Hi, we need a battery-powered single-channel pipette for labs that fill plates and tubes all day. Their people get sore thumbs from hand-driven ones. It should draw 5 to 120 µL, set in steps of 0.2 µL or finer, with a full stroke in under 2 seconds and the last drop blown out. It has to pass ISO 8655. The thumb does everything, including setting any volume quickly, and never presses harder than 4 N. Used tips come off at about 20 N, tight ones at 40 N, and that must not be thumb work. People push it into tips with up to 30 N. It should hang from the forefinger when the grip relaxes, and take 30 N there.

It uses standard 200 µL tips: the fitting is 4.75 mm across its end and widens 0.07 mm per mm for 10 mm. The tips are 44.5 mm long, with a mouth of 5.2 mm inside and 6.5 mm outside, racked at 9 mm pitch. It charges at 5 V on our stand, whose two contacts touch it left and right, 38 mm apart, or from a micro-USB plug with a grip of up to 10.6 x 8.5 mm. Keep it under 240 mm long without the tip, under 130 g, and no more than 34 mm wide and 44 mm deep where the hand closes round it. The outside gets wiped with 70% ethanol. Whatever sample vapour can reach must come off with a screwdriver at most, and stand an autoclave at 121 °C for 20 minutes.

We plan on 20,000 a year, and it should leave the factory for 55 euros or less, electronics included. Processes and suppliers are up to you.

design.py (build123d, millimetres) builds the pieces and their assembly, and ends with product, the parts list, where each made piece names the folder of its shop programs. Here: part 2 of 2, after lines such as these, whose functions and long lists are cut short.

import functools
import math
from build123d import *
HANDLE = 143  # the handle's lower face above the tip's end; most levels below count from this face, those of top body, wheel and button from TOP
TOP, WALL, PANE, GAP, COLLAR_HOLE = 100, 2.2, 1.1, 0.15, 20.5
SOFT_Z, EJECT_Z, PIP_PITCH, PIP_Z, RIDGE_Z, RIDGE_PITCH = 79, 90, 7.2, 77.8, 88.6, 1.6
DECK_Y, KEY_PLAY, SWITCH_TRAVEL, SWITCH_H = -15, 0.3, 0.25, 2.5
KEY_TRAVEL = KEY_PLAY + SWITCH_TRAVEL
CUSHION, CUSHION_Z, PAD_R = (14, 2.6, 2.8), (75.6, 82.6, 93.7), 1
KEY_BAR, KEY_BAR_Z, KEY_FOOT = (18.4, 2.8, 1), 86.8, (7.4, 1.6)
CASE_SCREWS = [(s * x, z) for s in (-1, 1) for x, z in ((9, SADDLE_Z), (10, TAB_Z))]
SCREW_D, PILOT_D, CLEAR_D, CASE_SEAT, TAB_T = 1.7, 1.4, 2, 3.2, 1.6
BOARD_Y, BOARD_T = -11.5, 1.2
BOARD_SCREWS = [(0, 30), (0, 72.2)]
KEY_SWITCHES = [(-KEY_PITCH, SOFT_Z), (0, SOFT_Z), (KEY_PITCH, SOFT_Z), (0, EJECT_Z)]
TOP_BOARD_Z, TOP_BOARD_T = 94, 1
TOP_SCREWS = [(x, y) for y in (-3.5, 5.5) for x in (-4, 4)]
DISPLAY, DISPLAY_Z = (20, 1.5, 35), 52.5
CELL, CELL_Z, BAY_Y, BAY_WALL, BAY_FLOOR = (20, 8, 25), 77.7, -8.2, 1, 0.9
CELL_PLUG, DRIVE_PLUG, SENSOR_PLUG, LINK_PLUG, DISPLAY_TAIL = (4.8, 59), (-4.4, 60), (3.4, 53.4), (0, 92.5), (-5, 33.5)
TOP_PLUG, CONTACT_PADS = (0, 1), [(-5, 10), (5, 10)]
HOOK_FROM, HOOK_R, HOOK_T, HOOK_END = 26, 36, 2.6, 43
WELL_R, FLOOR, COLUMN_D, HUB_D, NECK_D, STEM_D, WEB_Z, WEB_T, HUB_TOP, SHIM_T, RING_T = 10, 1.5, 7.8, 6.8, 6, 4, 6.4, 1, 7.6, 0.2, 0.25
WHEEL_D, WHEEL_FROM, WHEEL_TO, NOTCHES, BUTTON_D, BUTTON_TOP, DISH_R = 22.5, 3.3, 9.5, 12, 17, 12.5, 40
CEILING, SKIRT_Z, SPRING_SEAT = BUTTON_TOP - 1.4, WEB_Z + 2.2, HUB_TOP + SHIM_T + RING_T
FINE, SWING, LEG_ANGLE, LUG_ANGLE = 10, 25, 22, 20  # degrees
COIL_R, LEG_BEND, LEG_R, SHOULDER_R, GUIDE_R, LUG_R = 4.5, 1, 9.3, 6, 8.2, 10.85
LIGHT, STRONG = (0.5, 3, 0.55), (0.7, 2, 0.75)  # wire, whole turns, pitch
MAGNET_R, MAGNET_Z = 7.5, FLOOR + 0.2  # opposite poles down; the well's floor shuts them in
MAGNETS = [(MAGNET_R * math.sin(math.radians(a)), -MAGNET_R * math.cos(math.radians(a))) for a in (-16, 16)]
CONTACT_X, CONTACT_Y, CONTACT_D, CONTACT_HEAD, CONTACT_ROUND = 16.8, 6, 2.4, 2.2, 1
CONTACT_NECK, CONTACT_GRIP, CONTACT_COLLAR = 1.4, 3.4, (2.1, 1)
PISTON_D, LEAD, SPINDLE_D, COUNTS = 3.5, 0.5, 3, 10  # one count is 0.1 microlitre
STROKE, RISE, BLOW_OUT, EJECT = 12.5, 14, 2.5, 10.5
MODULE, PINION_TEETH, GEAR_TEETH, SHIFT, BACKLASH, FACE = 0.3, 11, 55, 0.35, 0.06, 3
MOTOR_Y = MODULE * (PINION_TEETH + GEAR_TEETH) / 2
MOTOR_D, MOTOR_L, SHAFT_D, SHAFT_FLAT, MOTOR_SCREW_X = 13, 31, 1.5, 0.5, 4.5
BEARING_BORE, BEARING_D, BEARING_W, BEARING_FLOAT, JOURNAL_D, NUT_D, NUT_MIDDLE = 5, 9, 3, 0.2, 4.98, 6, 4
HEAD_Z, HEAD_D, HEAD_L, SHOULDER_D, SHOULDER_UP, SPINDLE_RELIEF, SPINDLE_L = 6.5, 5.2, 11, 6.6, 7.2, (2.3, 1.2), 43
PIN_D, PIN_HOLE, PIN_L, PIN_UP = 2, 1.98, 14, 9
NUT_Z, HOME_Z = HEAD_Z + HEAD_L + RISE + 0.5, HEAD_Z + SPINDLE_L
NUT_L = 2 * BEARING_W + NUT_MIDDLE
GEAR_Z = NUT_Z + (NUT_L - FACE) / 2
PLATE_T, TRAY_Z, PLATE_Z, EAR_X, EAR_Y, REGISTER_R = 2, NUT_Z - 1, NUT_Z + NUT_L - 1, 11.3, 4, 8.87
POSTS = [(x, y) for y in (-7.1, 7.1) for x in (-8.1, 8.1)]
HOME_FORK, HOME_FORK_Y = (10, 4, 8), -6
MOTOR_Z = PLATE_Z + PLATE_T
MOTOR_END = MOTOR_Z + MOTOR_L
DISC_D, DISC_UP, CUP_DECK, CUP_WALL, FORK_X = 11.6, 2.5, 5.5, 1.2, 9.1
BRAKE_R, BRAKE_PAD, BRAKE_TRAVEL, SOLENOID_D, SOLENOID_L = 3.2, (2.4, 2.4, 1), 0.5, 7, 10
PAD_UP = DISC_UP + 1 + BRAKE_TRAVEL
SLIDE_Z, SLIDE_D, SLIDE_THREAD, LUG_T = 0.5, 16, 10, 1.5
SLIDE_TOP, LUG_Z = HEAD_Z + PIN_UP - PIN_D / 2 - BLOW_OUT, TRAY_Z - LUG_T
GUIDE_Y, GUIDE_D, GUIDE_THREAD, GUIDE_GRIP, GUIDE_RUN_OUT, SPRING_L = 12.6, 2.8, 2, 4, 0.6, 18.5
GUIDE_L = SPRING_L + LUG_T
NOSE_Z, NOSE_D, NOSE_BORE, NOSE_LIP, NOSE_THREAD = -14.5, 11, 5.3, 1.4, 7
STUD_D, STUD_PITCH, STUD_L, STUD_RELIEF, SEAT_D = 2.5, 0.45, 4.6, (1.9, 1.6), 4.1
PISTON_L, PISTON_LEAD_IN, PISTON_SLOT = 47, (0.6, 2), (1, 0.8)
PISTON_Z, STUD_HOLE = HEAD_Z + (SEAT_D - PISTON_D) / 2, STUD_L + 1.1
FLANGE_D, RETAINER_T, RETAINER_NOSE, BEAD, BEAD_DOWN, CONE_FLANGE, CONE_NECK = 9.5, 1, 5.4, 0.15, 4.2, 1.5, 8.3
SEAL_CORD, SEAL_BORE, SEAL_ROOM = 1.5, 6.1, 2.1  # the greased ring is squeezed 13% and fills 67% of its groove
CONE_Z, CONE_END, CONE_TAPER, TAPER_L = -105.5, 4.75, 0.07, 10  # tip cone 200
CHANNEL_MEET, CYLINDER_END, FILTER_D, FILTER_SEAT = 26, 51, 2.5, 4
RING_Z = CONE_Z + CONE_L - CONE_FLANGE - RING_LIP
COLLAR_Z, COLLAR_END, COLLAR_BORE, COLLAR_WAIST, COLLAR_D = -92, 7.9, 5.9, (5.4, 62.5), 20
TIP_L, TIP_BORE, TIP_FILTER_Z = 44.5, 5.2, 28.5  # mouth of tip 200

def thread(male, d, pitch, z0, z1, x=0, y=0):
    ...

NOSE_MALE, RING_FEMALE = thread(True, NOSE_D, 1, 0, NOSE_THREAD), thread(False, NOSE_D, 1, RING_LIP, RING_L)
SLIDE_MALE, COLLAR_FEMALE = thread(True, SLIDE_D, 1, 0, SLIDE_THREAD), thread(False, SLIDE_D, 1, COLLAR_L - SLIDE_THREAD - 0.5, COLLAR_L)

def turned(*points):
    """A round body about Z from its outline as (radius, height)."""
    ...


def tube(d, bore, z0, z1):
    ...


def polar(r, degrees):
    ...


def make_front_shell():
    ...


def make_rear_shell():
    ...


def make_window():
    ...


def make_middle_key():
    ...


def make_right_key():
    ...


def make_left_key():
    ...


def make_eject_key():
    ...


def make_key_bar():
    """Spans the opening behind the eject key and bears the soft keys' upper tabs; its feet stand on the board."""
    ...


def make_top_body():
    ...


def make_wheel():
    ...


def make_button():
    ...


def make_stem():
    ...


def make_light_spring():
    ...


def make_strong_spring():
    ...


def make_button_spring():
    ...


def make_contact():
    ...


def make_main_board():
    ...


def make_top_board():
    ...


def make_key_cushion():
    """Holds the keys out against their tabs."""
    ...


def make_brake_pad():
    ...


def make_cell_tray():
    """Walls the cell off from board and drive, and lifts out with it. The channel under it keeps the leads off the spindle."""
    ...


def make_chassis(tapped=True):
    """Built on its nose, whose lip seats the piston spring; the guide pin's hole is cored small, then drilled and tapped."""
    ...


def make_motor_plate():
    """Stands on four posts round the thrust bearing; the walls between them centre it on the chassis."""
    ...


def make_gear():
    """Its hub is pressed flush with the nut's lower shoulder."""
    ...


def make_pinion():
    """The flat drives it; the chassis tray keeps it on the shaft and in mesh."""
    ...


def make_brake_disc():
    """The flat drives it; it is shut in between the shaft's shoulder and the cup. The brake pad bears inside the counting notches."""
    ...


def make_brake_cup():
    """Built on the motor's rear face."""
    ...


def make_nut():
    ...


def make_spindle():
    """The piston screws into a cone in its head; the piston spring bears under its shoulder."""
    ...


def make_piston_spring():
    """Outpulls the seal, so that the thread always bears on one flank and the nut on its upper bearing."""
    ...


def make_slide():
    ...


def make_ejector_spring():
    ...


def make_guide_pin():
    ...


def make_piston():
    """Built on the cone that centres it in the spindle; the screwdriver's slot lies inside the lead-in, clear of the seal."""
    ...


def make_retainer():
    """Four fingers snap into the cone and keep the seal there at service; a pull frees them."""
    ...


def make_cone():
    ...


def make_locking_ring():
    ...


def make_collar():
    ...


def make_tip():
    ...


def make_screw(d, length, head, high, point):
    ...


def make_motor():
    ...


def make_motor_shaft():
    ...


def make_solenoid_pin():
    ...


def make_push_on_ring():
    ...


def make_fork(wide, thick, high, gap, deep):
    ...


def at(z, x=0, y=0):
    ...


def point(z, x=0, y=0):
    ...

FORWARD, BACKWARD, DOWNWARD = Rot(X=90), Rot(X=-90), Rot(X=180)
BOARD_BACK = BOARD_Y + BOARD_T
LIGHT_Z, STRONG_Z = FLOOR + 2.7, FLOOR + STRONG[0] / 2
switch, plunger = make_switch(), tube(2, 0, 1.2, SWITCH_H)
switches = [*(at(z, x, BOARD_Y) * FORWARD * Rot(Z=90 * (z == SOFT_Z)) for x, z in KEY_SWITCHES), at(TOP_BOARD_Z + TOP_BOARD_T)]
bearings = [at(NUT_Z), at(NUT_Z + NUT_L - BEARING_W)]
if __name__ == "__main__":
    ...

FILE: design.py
    inner_ring, outer_ring = tube(7, BEARING_BORE, 0, BEARING_W), tube(BEARING_D, 7, 0, BEARING_W)
    short_screw, long_screw = (make_screw(SCREW_D, length, 3.2, 1.4, 1.36) for length in (5, 8))
    motor_screw, magnet, contact, cushion = make_screw(1.6, 4, 3.2, 1.3, 0.2), tube(3, 0, 0, 2), make_contact(), make_key_cushion()
    solenoid = at(MOTOR_END + CUP_DECK + CUP_WALL, -BRAKE_R, MOTOR_Y)
    assembly = Compound(children=[
        at(0) * make_front_shell(),  # Front shell-1
        at(0) * make_rear_shell(),  # Rear shell-1
        at(0) * make_window(),  # Window-1
        at(0) * make_left_key(),  # Left key-1
        at(0) * make_middle_key(),  # Middle key-1
        at(0) * make_right_key(),  # Right key-1
        at(0) * make_eject_key(),  # Eject key-1
        at(KEY_BAR_Z, 0, DECK_Y - KEY_BAR[2]) * BACKWARD * make_key_bar(),  # Key bar-1
        at(TOP) * make_top_body(),  # Top body-1
        at(TOP) * make_wheel(),  # Wheel-1
        at(TOP) * make_button(),  # Button-1
        at(TOP) * make_stem(),  # Button stem-1
        at(TOP + LIGHT_Z) * make_light_spring(),  # Light spring-1
        at(TOP + STRONG_Z) * Rot(Z=180) * make_strong_spring(),  # Strong spring-1
        at(TOP + SPRING_SEAT) * make_button_spring(),  # Button spring-1
        at(TOP + HUB_TOP) * tube(12, NECK_D + 0.1, 0, SHIM_T),  # Shim-1
        at(TOP + HUB_TOP + SHIM_T) * make_push_on_ring(),  # Push-on ring-1
        *[at(TOP + MAGNET_Z, x, y) * magnet for x, y in MAGNETS],  # Magnet
        *[at(TOP + CONTACT_NECK / 2, s * CONTACT_X, CONTACT_Y) * Rot(Y=90 * s) * contact for s in (-1, 1)],  # Contact
        at(0, 0, BOARD_Y) * FORWARD * Rot(Y=180) * make_main_board(),  # Main board-1
        at(TOP_BOARD_Z) * make_top_board(),  # Top board-1
        *[place * switch for place in switches],  # Switch
        *[place * plunger for place in switches],  # Switch plunger
        *[at(z, 0, BOARD_Y) * FORWARD * cushion for z in CUSHION_Z],  # Key cushion
        at(DISPLAY_Z, 0, BOARD_Y - DISPLAY[1] / 2) * Box(*DISPLAY),  # Display-1
        at(HOME_Z, 0, HOME_FORK_Y) * BACKWARD * make_fork(*HOME_FORK, 4, 5),  # Home sensor-1
        at(0) * make_cell_tray(),  # Cell tray-1
        at(CELL_Z, 0, BAY_Y + BAY_FLOOR + CELL[1] / 2) * Box(*CELL),  # Cell-1
        at(NOSE_Z) * make_chassis(),  # Chassis-1
        at(PLATE_Z) * make_motor_plate(),  # Motor plate-1
        at(MOTOR_Z, 0, MOTOR_Y) * make_motor(),  # Motor-1
        at(MOTOR_Z, 0, MOTOR_Y) * make_motor_shaft(),  # Motor shaft-1
        at(GEAR_Z - 0.2, 0, MOTOR_Y) * make_pinion(),  # Pinion-1
        at(MOTOR_END + DISC_UP, 0, MOTOR_Y) * make_brake_disc(),  # Brake disc-1
        at(MOTOR_END, 0, MOTOR_Y) * make_brake_cup(),  # Brake cup-1
        solenoid * tube(SOLENOID_D, 0, 0, SOLENOID_L).cut(tube(3.1, 0, 1, 8), tube(1.5, 0, 0, 1)),  # Solenoid-1
        solenoid * make_solenoid_pin(),  # Solenoid pin-1
        at(MOTOR_END + PAD_UP, -BRAKE_R, MOTOR_Y) * make_brake_pad(),  # Brake pad-1
        at(MOTOR_END + DISC_UP + 0.5, FORK_X, MOTOR_Y) * Rot(Y=-90) * make_fork(5, 4, 5.4, 2.2, 2.8),  # Count sensor-1
        at(GEAR_Z) * Rot(Z=180) * make_gear(),  # Gear-1
        at(NUT_Z) * make_nut(),  # Lead nut-1
        *[place * inner_ring for place in bearings],  # Bearing inner ring
        *[place * outer_ring for place in bearings],  # Bearing outer ring
        at(HEAD_Z) * make_spindle(),  # Spindle-1
        at(HEAD_Z + PIN_UP, 0, PIN_L / 2) * FORWARD * tube(PIN_D, 0, 0, PIN_L),  # Cross pin-1
        at(SLIDE_Z) * make_slide(),  # Ejector slide-1
        at(LUG_Z - SPRING_L, 0, GUIDE_Y) * make_ejector_spring(),  # Ejector spring-1
        at(LUG_Z - SPRING_L, 0, GUIDE_Y) * make_guide_pin(),  # Guide pin-1
        at(NOSE_Z + NOSE_LIP) * make_piston_spring(),  # Piston spring-1
        at(PISTON_Z) * make_piston(),  # Piston-1
        at(NOSE_Z - RETAINER_T) * make_retainer(),  # Seal retainer-1
        at(NOSE_Z - RETAINER_T - RETAINER_NOSE - SEAL_ROOM / 2) * Torus((PISTON_D + SEAL_CORD) / 2, SEAL_CORD / 2),  # O-ring-1
        at(CONE_Z) * make_cone(),  # Tip cone-1
        at(CONE_Z + FILTER_SEAT - 6) * tube(FILTER_D, 0, 0, 6),  # Cone filter-1
        at(RING_Z) * make_locking_ring(),  # Locking ring-1
        at(COLLAR_Z) * make_collar(),  # Ejector collar-1
        at(-HANDLE) * make_tip(),  # Tip-1
        at(TIP_FILTER_Z - HANDLE) * turned((0, 0), (2.07, 0), (2.19, 3.5), (0, 3.5)),  # Tip filter-1
        *[at(z, x, CASE_SEAT) * BACKWARD * long_screw for x, z in CASE_SCREWS],  # Case screw
        *[at(TRAY_Z, x, y) * DOWNWARD * long_screw for x, y in POSTS],  # Plate screw
        *[at(z, x, BOARD_BACK) * BACKWARD * short_screw for x, z in BOARD_SCREWS],  # Board screw
        *[at(TOP_BOARD_Z, x, y) * DOWNWARD * short_screw for x, y in TOP_SCREWS],  # Board screw
        *[at(PLATE_Z, s * MOTOR_SCREW_X, MOTOR_Y) * DOWNWARD * motor_screw for s in (-1, 1)],  # Motor screw
    ])

    def made(folder, material, finish, **more):
        return {"folder": folder, "material": material, "finish": finish, **more}

    def bought(name, finish, grams, **more):
        return {"bought": name, "finish": finish, "grams": grams, **more}

    def joint(name, kind, span, axis, where, **more):
        return {"name": name, "type": kind, "on": "handle", "moves": name, "at": where, "axis": axis, "range": span, **more}

    def stop(name, value, *between):
        return {"joint": name, "at": value, "between": between}

    def put(copies, way=None, travel=20):
        return {"put": copies.split(", "), **({"from": way, "travel": travel} if way else {})}

    def many(name, first, last):
        return [f"{name}-{k}" for k in range(first, last + 1)]

    def lead(colour, *way):
        """A wire through points (x, y, level)."""
        spots = [Vector(point(z, x, y)) for x, y, z in way]
        ways = [(b - a).normalized() for a, b in zip([spots[0], *spots], [*spots[1:], spots[-1]])]
        return {"d": 0.5, "finish": f"{colour} rubber", "through": [["handle", spot, heading] for spot, heading in zip(spots, ways)]}

    def pins(middle, count, pitch):
        return [middle + pitch * (k - (count - 1) / 2) for k in range(count)]

    def act(name, moves, span, grip, where, by, curve, **more):
        return {"act": name, "joint": moves, "from": span[0], "to": span[1], "grip": grip, "at": where, "hold": "Rear shell-1", "by": by, "curve": curve, "source": "worked", **more}

    UP, DOWN, FRONT, REAR = [0, 0, 1], [0, 0, -1], [0, -1, 0], [0, 1, 0]
    WHITE, STEEL, SPRING = "#f1f1f3 plastic", "stainless steel", "stainless steel 304"
    KEYS = ["Left key", "Middle key", "Right key", "Eject key"]
    TURN = 360 * GEAR_TEETH / PINION_TEETH / LEAD  # degrees of the motor for 1 mm of the piston
    STRIP = EJECT - (COLLAR_Z + HANDLE - TIP_L)  # how far the collar pushes the tip
    LOWEST, SWITCH = -BLOW_OUT - EJECT, "tactile switch 4.2 x 3.2 x 2.5, 2.6 N, 50 mA, long life"
    MOTOR = "DC motor 13 x 31, 3.7 V 1.7 W, 6200 rpm, 3.3 ohm, 2.5 N mm rated, 6.4 N mm at stall, double shaft"
    SOLENOID, BEARING = "push solenoid 7 x 10, 3.7 V 0.5 W, with return spring", "ball bearing MR95 5 x 9 x 3"
    PLUG_Y, UNDER_CELL, SOLENOID_TOP = BOARD_BACK + 0.8, CELL_Z - CELL[2] / 2, MOTOR_END + CUP_DECK + CUP_WALL + SOLENOID_L
    DRIVE_LEADS = [  # from the drive plug up the left side: solenoid, motor
        *([(-9.6, MOTOR_Y + y - 3, MOTOR_END), (-8.6, MOTOR_Y + y, SOLENOID_TOP - 3), (-BRAKE_R - SOLENOID_D / 2, MOTOR_Y + y, SOLENOID_TOP - 1)] for y in (-0.4, 0.4)),
        *([(-8.8, MOTOR_Y + y, MOTOR_END - 3), (-7.8, MOTOR_Y + y, MOTOR_END + 1), (-5.1, MOTOR_Y + y, MOTOR_END + 1)] for y in (-1, 1))]
    SENSOR_LEADS = [  # from the sensor plug: home fork, and up the right side to the counting fork
        *([(x, HOME_FORK_Y - 1.8, HOME_Z + 2), (x, HOME_FORK_Y, HOME_Z + 1)] for x in pins(1, 3, 0.8)),
        *([(7.5, -5, SENSOR_PLUG[1] + 1), (8.5, 4, UNDER_CELL - 5), (10, MOTOR_Y - 2, z - 1), (FORK_X, MOTOR_Y, z)] for z in pins(MOTOR_END + DISC_UP + 0.5, 5, 0.8))]
    CLICK = [[0, 0.2], [KEY_PLAY, 0.3], [KEY_PLAY + 0.15, 2.9], [KEY_PLAY + 0.22, 1.7], [KEY_TRAVEL, 2.9]]
    PRESSERS = [*(f"{name}-1" for name in KEYS), "Button stem-1"]
    product = {
        "name": "Single-channel electronic pipette, 5 to 120 microlitres",
        "yearly": 20000,
        "stands": False,
        "pieces": {
            "Front shell": made("front_shell", "PC-ABS", WHITE),
            "Rear shell": made("rear_shell", "PC-ABS", WHITE),
            "Window": made("window", "PC", "#0b0a0c plastic"),
            **{name: made(name.lower().replace(" ", "_"), "PC-ABS", WHITE) for name in KEYS},
            "Key bar": made("key_bar", "PC-ABS", WHITE),
            "Top body": made("top_body", "PC-ABS", WHITE),
            "Wheel": made("wheel", "acetal (POM)", "#0f3f4d plastic"),
            "Button": made("button", "PC-ABS", "#f7dc0a plastic"),
            "Button stem": made("button_stem", "PC-ABS", WHITE),
            "Light spring": made("light_spring", "stainless spring steel 301", STEEL, flexible=True),
            "Strong spring": made("strong_spring", "stainless spring steel 301", STEEL, flexible=True),
            "Button spring": made("button_spring", SPRING, STEEL),
            "Contact": made("contact", "brass C360", "gold"),
            "Main board": made("main_board", "FR4", "green"),
            "Top board": made("top_board", "FR4", "green"),
            "Key cushion": made("key_cushion", "foam", "dark grey foam"),
            "Cell tray": made("cell_tray", "PA6 V0", "grey plastic"),
            "Chassis": made("chassis", "PA6-GF30", "black plastic", threads=[NOSE_MALE, thread(False, GUIDE_THREAD, 0.4, TRAY_Z + GUIDE_RUN_OUT - NOSE_Z, NUT_Z + BEARING_W - NOSE_Z, y=GUIDE_Y)]),
            "Motor plate": made("motor_plate", "PA6-GF30", "black plastic"),
            "Pinion": made("pinion", "PA6", "#d9d2b8 plastic"),
            "Gear": made("gear", "acetal (POM)", WHITE),
            "Brake disc": made("brake_disc", "acetal (POM)", "black plastic"),
            "Brake cup": made("brake_cup", "PC-ABS", "grey plastic"),
            "Brake pad": made("brake_pad", "rubber NBR", "black rubber"),
            "Lead nut": made("lead_nut", "brass C360", "brass", threads=[thread(False, SPINDLE_D, LEAD, 0, NUT_L)]),
            "Spindle": made("spindle", "stainless steel 303", STEEL, threads=[thread(True, SPINDLE_D, LEAD, HEAD_L + SPINDLE_RELIEF[1], SPINDLE_L), thread(False, STUD_D, STUD_PITCH, 0, STUD_HOLE)]),
            "Piston spring": made("piston_spring", SPRING, STEEL),
            "Ejector slide": made("ejector_slide", "PA6", "grey plastic", threads=[SLIDE_MALE]),
            "Ejector spring": made("ejector_spring", SPRING, STEEL),
            "Guide pin": made("guide_pin", "cold-heading steel C10C", "nickel", threads=[thread(True, GUIDE_THREAD, 0.4, GUIDE_L, GUIDE_L + GUIDE_GRIP)]),
            "Piston": made("piston", "stainless steel 316", STEEL, threads=[thread(True, STUD_D, STUD_PITCH, STUD_RELIEF[1], STUD_L)]),
            "Seal retainer": made("seal_retainer", "PVDF", WHITE),
            "Tip cone": made("tip_cone", "PVDF", "black plastic"),
            "Locking ring": made("locking_ring", "PVDF", "grey plastic", threads=[RING_FEMALE]),
            "Ejector collar": made("ejector_collar", "PP", WHITE, threads=[COLLAR_FEMALE]),
            "Shim": bought(f"shim ring DIN 988 {NECK_D} x 12 x {SHIM_T}", STEEL, 0.13),
            "Push-on ring": bought("push-on retaining ring for a 6 mm stud", STEEL, 0.1, flexible=True),
            "Magnet": {"bought": "MAGNET 3x2"},
            "Switch": bought(SWITCH, STEEL, 0.05),
            "Switch plunger": bought(SWITCH, "black plastic", 0.01),
            "Display": bought("OLED display 1.4 inch, yellow, I2C, 3.3 V 0.07 W", "black glass", 2.2),
            "Home sensor": bought("slotted optical sensor, 4 mm gap, 3.3 V 10 mA", "black plastic", 0.4),
            "Count sensor": bought("slotted optical sensor, two channels 0.8 apart, 2.2 mm gap, 3.3 V 10 mA", "black plastic", 0.15),
            "Cell": bought("lithium-polymer cell 802025, 3.7 V 350 mAh, rated 3 C, with protection and thermistor", "aluminium", 7.5),
            "Motor": bought(MOTOR, "nickel", 18, threads=[thread(False, 1.6, 0.35, 0, 3, s * MOTOR_SCREW_X) for s in (-1, 1)]),
            "Motor shaft": bought(MOTOR, STEEL, 0.5),
            "Solenoid": bought(SOLENOID, "nickel", 2),
            "Solenoid pin": bought(SOLENOID, STEEL, 0.3),
            "Bearing inner ring": bought(BEARING, STEEL, 0.2),
            "Bearing outer ring": bought(BEARING, STEEL, 0.4),
            "Cross pin": {"bought": f"ISO2338 {PIN_D}x{PIN_L}"},
            "O-ring": {"bought": f"ORING {PISTON_D}x{SEAL_CORD}", "material": "rubber EPDM"},
            "Cone filter": bought("porous PVDF filter plug 2.5 x 6", "white plastic", 0.04, material="PVDF"),  # stays in the cone when that is autoclaved
            "Tip": bought("filter tip, 120 microlitres", "clear", 0.2, material="PP medical", prop=True),
            "Tip filter": bought("filter tip, 120 microlitres", "white plastic", 0.03, material="HDPE", prop=True),
            "Case screw": {"bought": "TAPPING 1.7x8", "finish": STEEL},
            "Plate screw": {"bought": "TAPPING 1.7x8"},
            "Board screw": {"bought": "TAPPING 1.7x5"},
            "Motor screw": {"bought": "ISO7045 M1.6x4"}},  # set with thread locker
        "bodies": {
            "handle": [],
            "motor": ["Motor shaft-1", "Pinion-1", "Brake disc-1"],
            "nut": ["Lead nut-1", "Gear-1", *many("Bearing inner ring", 1, 2)],
            "piston": ["Spindle-1", "Cross pin-1", "Piston-1"],
            "ejector": ["Ejector slide-1", "Ejector collar-1"],
            "brake": ["Solenoid pin-1", "Brake pad-1"],
            "wheel": ["Wheel-1", *many("Magnet", 1, 2)],
            "button": ["Button-1", "Button stem-1"],
            **{name.lower(): [f"{name}-1"] for name in KEYS},
            **{f"switch {k}": [f"Switch plunger-{k}"] for k in range(1, 6)},
            "tip": ["Tip-1", "Tip filter-1"]},
        "joins": [
            ["Window-1", "Front shell-1", "glue"], ["Push-on ring-1", "Top body-1", "press"], ["Button stem-1", "Button-1", "glue"],
            *([magnet, "Wheel-1", "press"] for magnet in many("Magnet", 1, 2)),
            *([part, "Main board-1", "solder"] for part in many("Switch", 1, 4)), ["Switch-5", "Top board-1", "solder"],
            *([part, "Main board-1", "glue"] for part in ("Display-1", *many("Key cushion", 1, 3))), ["Cell-1", "Cell tray-1", "glue"],
            ["Pinion-1", "Motor shaft-1", "press"], ["Brake disc-1", "Motor shaft-1", "press"], ["Gear-1", "Lead nut-1", "press"],
            *([ring, "Lead nut-1", "glue"] for ring in many("Bearing inner ring", 1, 2)),  # retaining compound
            ["Brake cup-1", "Motor-1", "glue"], ["Solenoid-1", "Brake cup-1", "glue"], ["Count sensor-1", "Brake cup-1", "glue"],
            ["Brake pad-1", "Solenoid pin-1", "glue"], ["Home sensor-1", "Motor plate-1", "glue"],
            ["Cross pin-1", "Spindle-1", "press"], ["Seal retainer-1", "Tip cone-1", "snap"], ["Cone filter-1", "Tip cone-1", "press"]],
        "joints": [
            joint("motor", "hinge", [LOWEST * TURN, RISE * TURN], UP, point(MOTOR_Z, 0, MOTOR_Y)),
            joint("nut", "hinge", [-RISE * 360 / LEAD, -LOWEST * 360 / LEAD], UP, point(NUT_Z)),
            joint("piston", "slide", [LOWEST, RISE], UP, point(HEAD_Z)),
            joint("ejector", "slide", [0, EJECT], DOWN, point(SLIDE_Z)),
            joint("brake", "slide", [0, BRAKE_TRAVEL], DOWN, point(MOTOR_END + CUP_DECK, -BRAKE_R, MOTOR_Y), holds_by=["Solenoid pin-1", "Solenoid-1"]),  # presses its pad on the disc; the unit's spring lifts it
            joint("wheel", "hinge", [-SWING, SWING], UP, point(TOP + WEB_Z)),
            joint("button", "slide", [0, KEY_TRAVEL], DOWN, point(TOP + WEB_Z)),
            *(joint(name.lower(), "slide", [0, KEY_TRAVEL], REAR, point(z, x, DECK_Y)) for name, (x, z) in zip(KEYS, KEY_SWITCHES)),
            *(joint(f"switch {k}", "slide", [0, SWITCH_TRAVEL], REAR, point(z, x, BOARD_Y)) for k, (x, z) in enumerate(KEY_SWITCHES, 1)),
            joint("switch 5", "slide", [0, SWITCH_TRAVEL], DOWN, point(TOP_BOARD_Z)),
            joint("tip", "slide", [0, 20], DOWN, point(CONE_Z), loose=True, holds_by=["Tip-1", "Tip cone-1"])],
        "couples": [
            {"follows": "nut", "drive": "motor", "ratio": -PINION_TEETH / GEAR_TEETH, "between": ["Gear-1", "Pinion-1"]},
            {"follows": "piston", "drive": "nut", "ratio": -LEAD / 360, "between": ["Spindle-1", "Lead nut-1"]}],
        "followers": [
            {"joint": "ejector", "between": ["Ejector slide-1", "Cross pin-1"], "toward": -1},
            *({"joint": f"switch {k}", "between": [f"Switch plunger-{k}", presser], "toward": -1} for k, presser in enumerate(PRESSERS, 1))],
        "bends": [*([f"Key cushion-{k}", f"{name}-1"] for name in KEYS[:3] for k in (1, 2)), ["Key cushion-3", "Eject key-1"]],
        "stops": [
            *(stop("piston", end, "Cross pin-1", "Chassis-1") for end in (LOWEST, RISE)),
            stop("ejector", 0, "Ejector slide-1", "Chassis-1"), stop("ejector", EJECT, "Ejector slide-1", "Locking ring-1"),
            stop("brake", 0, "Solenoid pin-1", "Solenoid-1"), stop("brake", BRAKE_TRAVEL, "Brake pad-1", "Brake disc-1"),
            *(stop("wheel", end, "Wheel-1", "Top body-1") for end in (-SWING, SWING)),
            stop("button", 0, "Button stem-1", "Top body-1"), *(stop(name.lower(), 0, f"{name}-1", "Front shell-1") for name in KEYS),
            *(stop(f"switch {k}", SWITCH_TRAVEL, f"Switch plunger-{k}", f"Switch-{k}") for k in range(1, 6))],
        "springs": [
            {"copy": "Piston spring-1", "from": ["handle", point(NOSE_Z + NOSE_LIP)], "to": ["piston", point(HEAD_Z + SHOULDER_UP)]},
            {"copy": "Ejector spring-1", "from": ["handle", point(LUG_Z - SPRING_L, 0, GUIDE_Y)], "to": ["ejector", point(LUG_Z, 0, GUIDE_Y)]},
            {"copy": "Button spring-1", "from": ["handle", point(TOP + SPRING_SEAT)], "to": ["button", point(TOP + CEILING)]},
            {"copy": "Light spring-1", "from": ["handle", point(TOP + LIGHT_Z, *polar(LEG_R, -LEG_ANGLE))], "to": ["wheel", point(TOP + LIGHT_Z + LIGHT[1] * LIGHT[2], *polar(LEG_R, LEG_ANGLE))], "window": True},
            {"copy": "Strong spring-1", "from": ["handle", point(TOP + STRONG_Z, *polar(-LEG_R, -LEG_ANGLE))], "to": ["wheel", point(TOP + STRONG_Z + STRONG[1] * STRONG[2], *polar(-LEG_R, LEG_ANGLE))], "window": True}],
        "cables": [
            *(lead(colour, (x, PLUG_Y, CELL_PLUG[1] + 2), (x + 0.6, -6, UNDER_CELL - 3), (x + 1.2, -4, UNDER_CELL)) for colour, x in zip(("red", "white", "black"), pins(CELL_PLUG[0], 3, 1.2))),
            *(lead("blue", (x, PLUG_Y, DRIVE_PLUG[1] - 2), (x - 2.5, -5, DRIVE_PLUG[1] - 3.5), (x - 4, 3, DRIVE_PLUG[1]), *way) for x, way in zip(pins(DRIVE_PLUG[0], 4, 1.2), DRIVE_LEADS)),
            *(lead("green", (x, PLUG_Y, SENSOR_PLUG[1]), *way) for x, way in zip(pins(SENSOR_PLUG[0], 8, 0.8), SENSOR_LEADS)),
            *(lead("grey", (x, PLUG_Y, LINK_PLUG[1]), (x, TOP_PLUG[1] - 3, LINK_PLUG[1]), (x, TOP_PLUG[1], TOP_BOARD_Z - 0.5)) for x in pins(0, 5, 0.8)),
            *(lead("orange", (x, BOARD_Y - 1, DISPLAY_Z - DISPLAY[2] / 2), (x, BOARD_Y, DISPLAY_TAIL[1])) for x in pins(DISPLAY_TAIL[0], 4, 1)),
            *(lead(colour, (s * (CONTACT_X - CONTACT_GRIP - 1), CONTACT_Y, TOP + 0.3), (s * 10, CONTACT_Y + 1, TOP - 1.3), (x, y, TOP - 3), (x, y, TOP_BOARD_Z + TOP_BOARD_T))
              for colour, s, (x, y) in zip(("black", "red"), (-1, 1), CONTACT_PADS))],
        "order": [
            {"group": "nut", "steps": [
                put("Lead nut-1"), put("Gear-1", UP), put("Bearing inner ring-1, Bearing outer ring-1", DOWN), put("Bearing inner ring-2, Bearing outer ring-2", UP), put("Spindle-1", DOWN, 30)]},
            {"group": "brake", "steps": [put("Solenoid-1, Solenoid pin-1"), put("Brake pad-1", DOWN)]},
            {"group": "motor", "steps": [
                put("Motor plate-1"), put("Home sensor-1", UP), put("Motor-1, Motor shaft-1", UP), put("Motor screw-1, Motor screw-2", DOWN), put("Pinion-1", DOWN),
                put("Brake disc-1", UP), put("Brake cup-1", UP), put("@brake", UP), put("Count sensor-1", [1, 0, 0])]},
            {"group": "drive", "steps": [
                put("Chassis-1"), put("Piston spring-1", UP, 55), put("@nut", UP, 40), put("Cross pin-1", FRONT), put("@motor", UP), put(", ".join(many("Plate screw", 1, 4)), DOWN),
                put("Ejector slide-1", DOWN, 50), put("Ejector spring-1", REAR), put("Guide pin-1", DOWN, 50)]},
            {"group": "cell", "steps": [put("Cell tray-1"), put("Cell-1", REAR)]},
            {"group": "wheel", "steps": [put("Wheel-1"), put("Magnet-1, Magnet-2", DOWN)]},
            {"group": "top board", "steps": [put("Top board-1"), put("Switch-5, Switch plunger-5", UP)]},
            {"group": "top", "steps": [
                put("Top body-1"), put("Strong spring-1", UP), put("Light spring-1", UP), put("@wheel", UP), put("Shim-1", UP), put("Push-on ring-1", UP), put("Button stem-1", DOWN), put("Button spring-1", UP),
                put("Button-1", UP), put("@top board", DOWN), put(", ".join(many("Board screw", 3, 6)), DOWN), put("Contact-1, Contact-2", DOWN)]},
            {"group": "main board", "steps": [
                put("Main board-1"), *(put(f"Switch-{k}, Switch plunger-{k}", FRONT) for k in range(1, 5)), put("Display-1", FRONT), put(", ".join(many("Key cushion", 1, 3)), FRONT)]},
            {"group": "cone", "steps": [put("Tip cone-1"), put("O-ring-1", UP), put("Seal retainer-1", UP)]},
            put("Front shell-1"), put("Window-1", FRONT), *(put(f"{name}-1", REAR, 25) for name in ("Eject key", "Key bar", *KEYS[:3])), put("@main board", REAR), put("Board screw-1, Board screw-2", REAR),
            put("@cell", REAR), put("@drive", REAR), put("@top", UP, 25),
            {"put": ["Rear shell-1"], "path": [[0, 5, 0], [0, 0, -4.5], [0, 45, 0]]}, put(", ".join(many("Case screw", 1, 4)), REAR, 30),
            put("Piston-1", DOWN, 30), put("@cone", DOWN, 30), put("Locking ring-1", DOWN, 100), put("Ejector collar-1", DOWN, 120), put("Cone filter-1", DOWN), put("Tip-1, Tip filter-1", DOWN)],
        "show": [
            {"light": True, "move": {"wheel": SWING}, "seconds": 0.5}, {"move": {"wheel": 0}, "seconds": 0.3}, {"move": {"button": KEY_TRAVEL}, "seconds": 0.2},
            {"move": {"button": 0, "motor": STROKE * TURN}, "seconds": 1.3}, {"move": {"brake": BRAKE_TRAVEL}, "seconds": 0.2}, {"move": {"brake": 0, "button": KEY_TRAVEL}, "seconds": 0.2},
            {"move": {"button": 0, "motor": -BLOW_OUT * TURN}, "seconds": 1.5}, {"move": {"eject key": KEY_TRAVEL}, "seconds": 0.2},
            {"move": {"eject key": 0, "motor": (LOWEST + STRIP) * TURN}, "seconds": 0.7}, {"move": {"motor": LOWEST * TURN, "tip": STRIP}, "seconds": 0.5},
            {"move": {"tip": 20}, "seconds": 0.3}, {"move": {"motor": 0}, "seconds": 1.2}],
        "spec": {
            "size": [38, None, 218], "grams": 100, "volts": 3.7, "watts": 3.7,
            "mates": [["Tip cone-1", "tip cone 200"]],
            "wetted": ["Tip cone-1", "Cone filter-1", "Piston-1", "Seal retainer-1", "O-ring-1"], "meets": ["water", "ethanol", "autoclave"], "range_c": [15, 121],
            "work": [{"drive": "motor", "by": "motor", "out": "piston", "travel": RISE - LOWEST, "newtons": 20, "rated": 2.5}],
            "loads": [{"on": "Tip cone-1", "newtons": 30, "way": UP, "at": point(CONE_Z)}, {"on": "Tip cone-1", "newtons": 10, "way": REAR, "at": point(CONE_Z + 3)},
                      {"on": "Top body-1", "newtons": 30, "way": UP, "at": point(TOP, 0, HOOK_FROM + 6)}, {"joint": "wheel", "newton_metres": 0.5}],
            "flows": [{"of": "air", "bar": 0.1, "in": point(CONE_Z + FILTER_SEAT + 1), "out": point(PISTON_Z - PISTON_L - 1), "bore": 1.5}],
            "acts": [
                {"act": "lift", "mate": "charging stand", "from": 0, "to": 30, "grip": "Rear shell-1", "at": point(MOTOR_Z, 14, 1), "by": ["weight"], "curve": [[0, 1], [30, 1]], "source": "worked"},
                act("key press", "middle key", (0, KEY_TRAVEL), "Middle key-1", point(PIP_Z, 0, -18.7), ["bought switch dome"], CLICK),
                act("volume dial", "wheel", (0, SWING), "Wheel-1", point(TOP + 7, WHEEL_D / 2 - 0.1), ["Light spring-1", "Strong spring-1"], [[0, 3.5], [FINE, 4.7], [FINE + 0.5, 15], [SWING, 26]]),
                act("tip on", "tip", (7, 0), "Tip-1", point(CONE_Z + 3, 3), [["Tip-1", "Tip cone-1"]], [[7, 0], [0.6, 0], [0, 12]]),
                act("operating button: draw, then dispense", "button", (0, KEY_TRAVEL), "Button-1", point(TOP + BUTTON_TOP - 0.4), ["Button spring-1", "bought switch dome"], [[s, f + 0.3] for s, f in CLICK]),
                act("key press: eject", "eject key", (0, KEY_TRAVEL), "Eject key-1", point(RIDGE_Z, 0, -18.6), ["bought switch dome"], CLICK)]},
    }
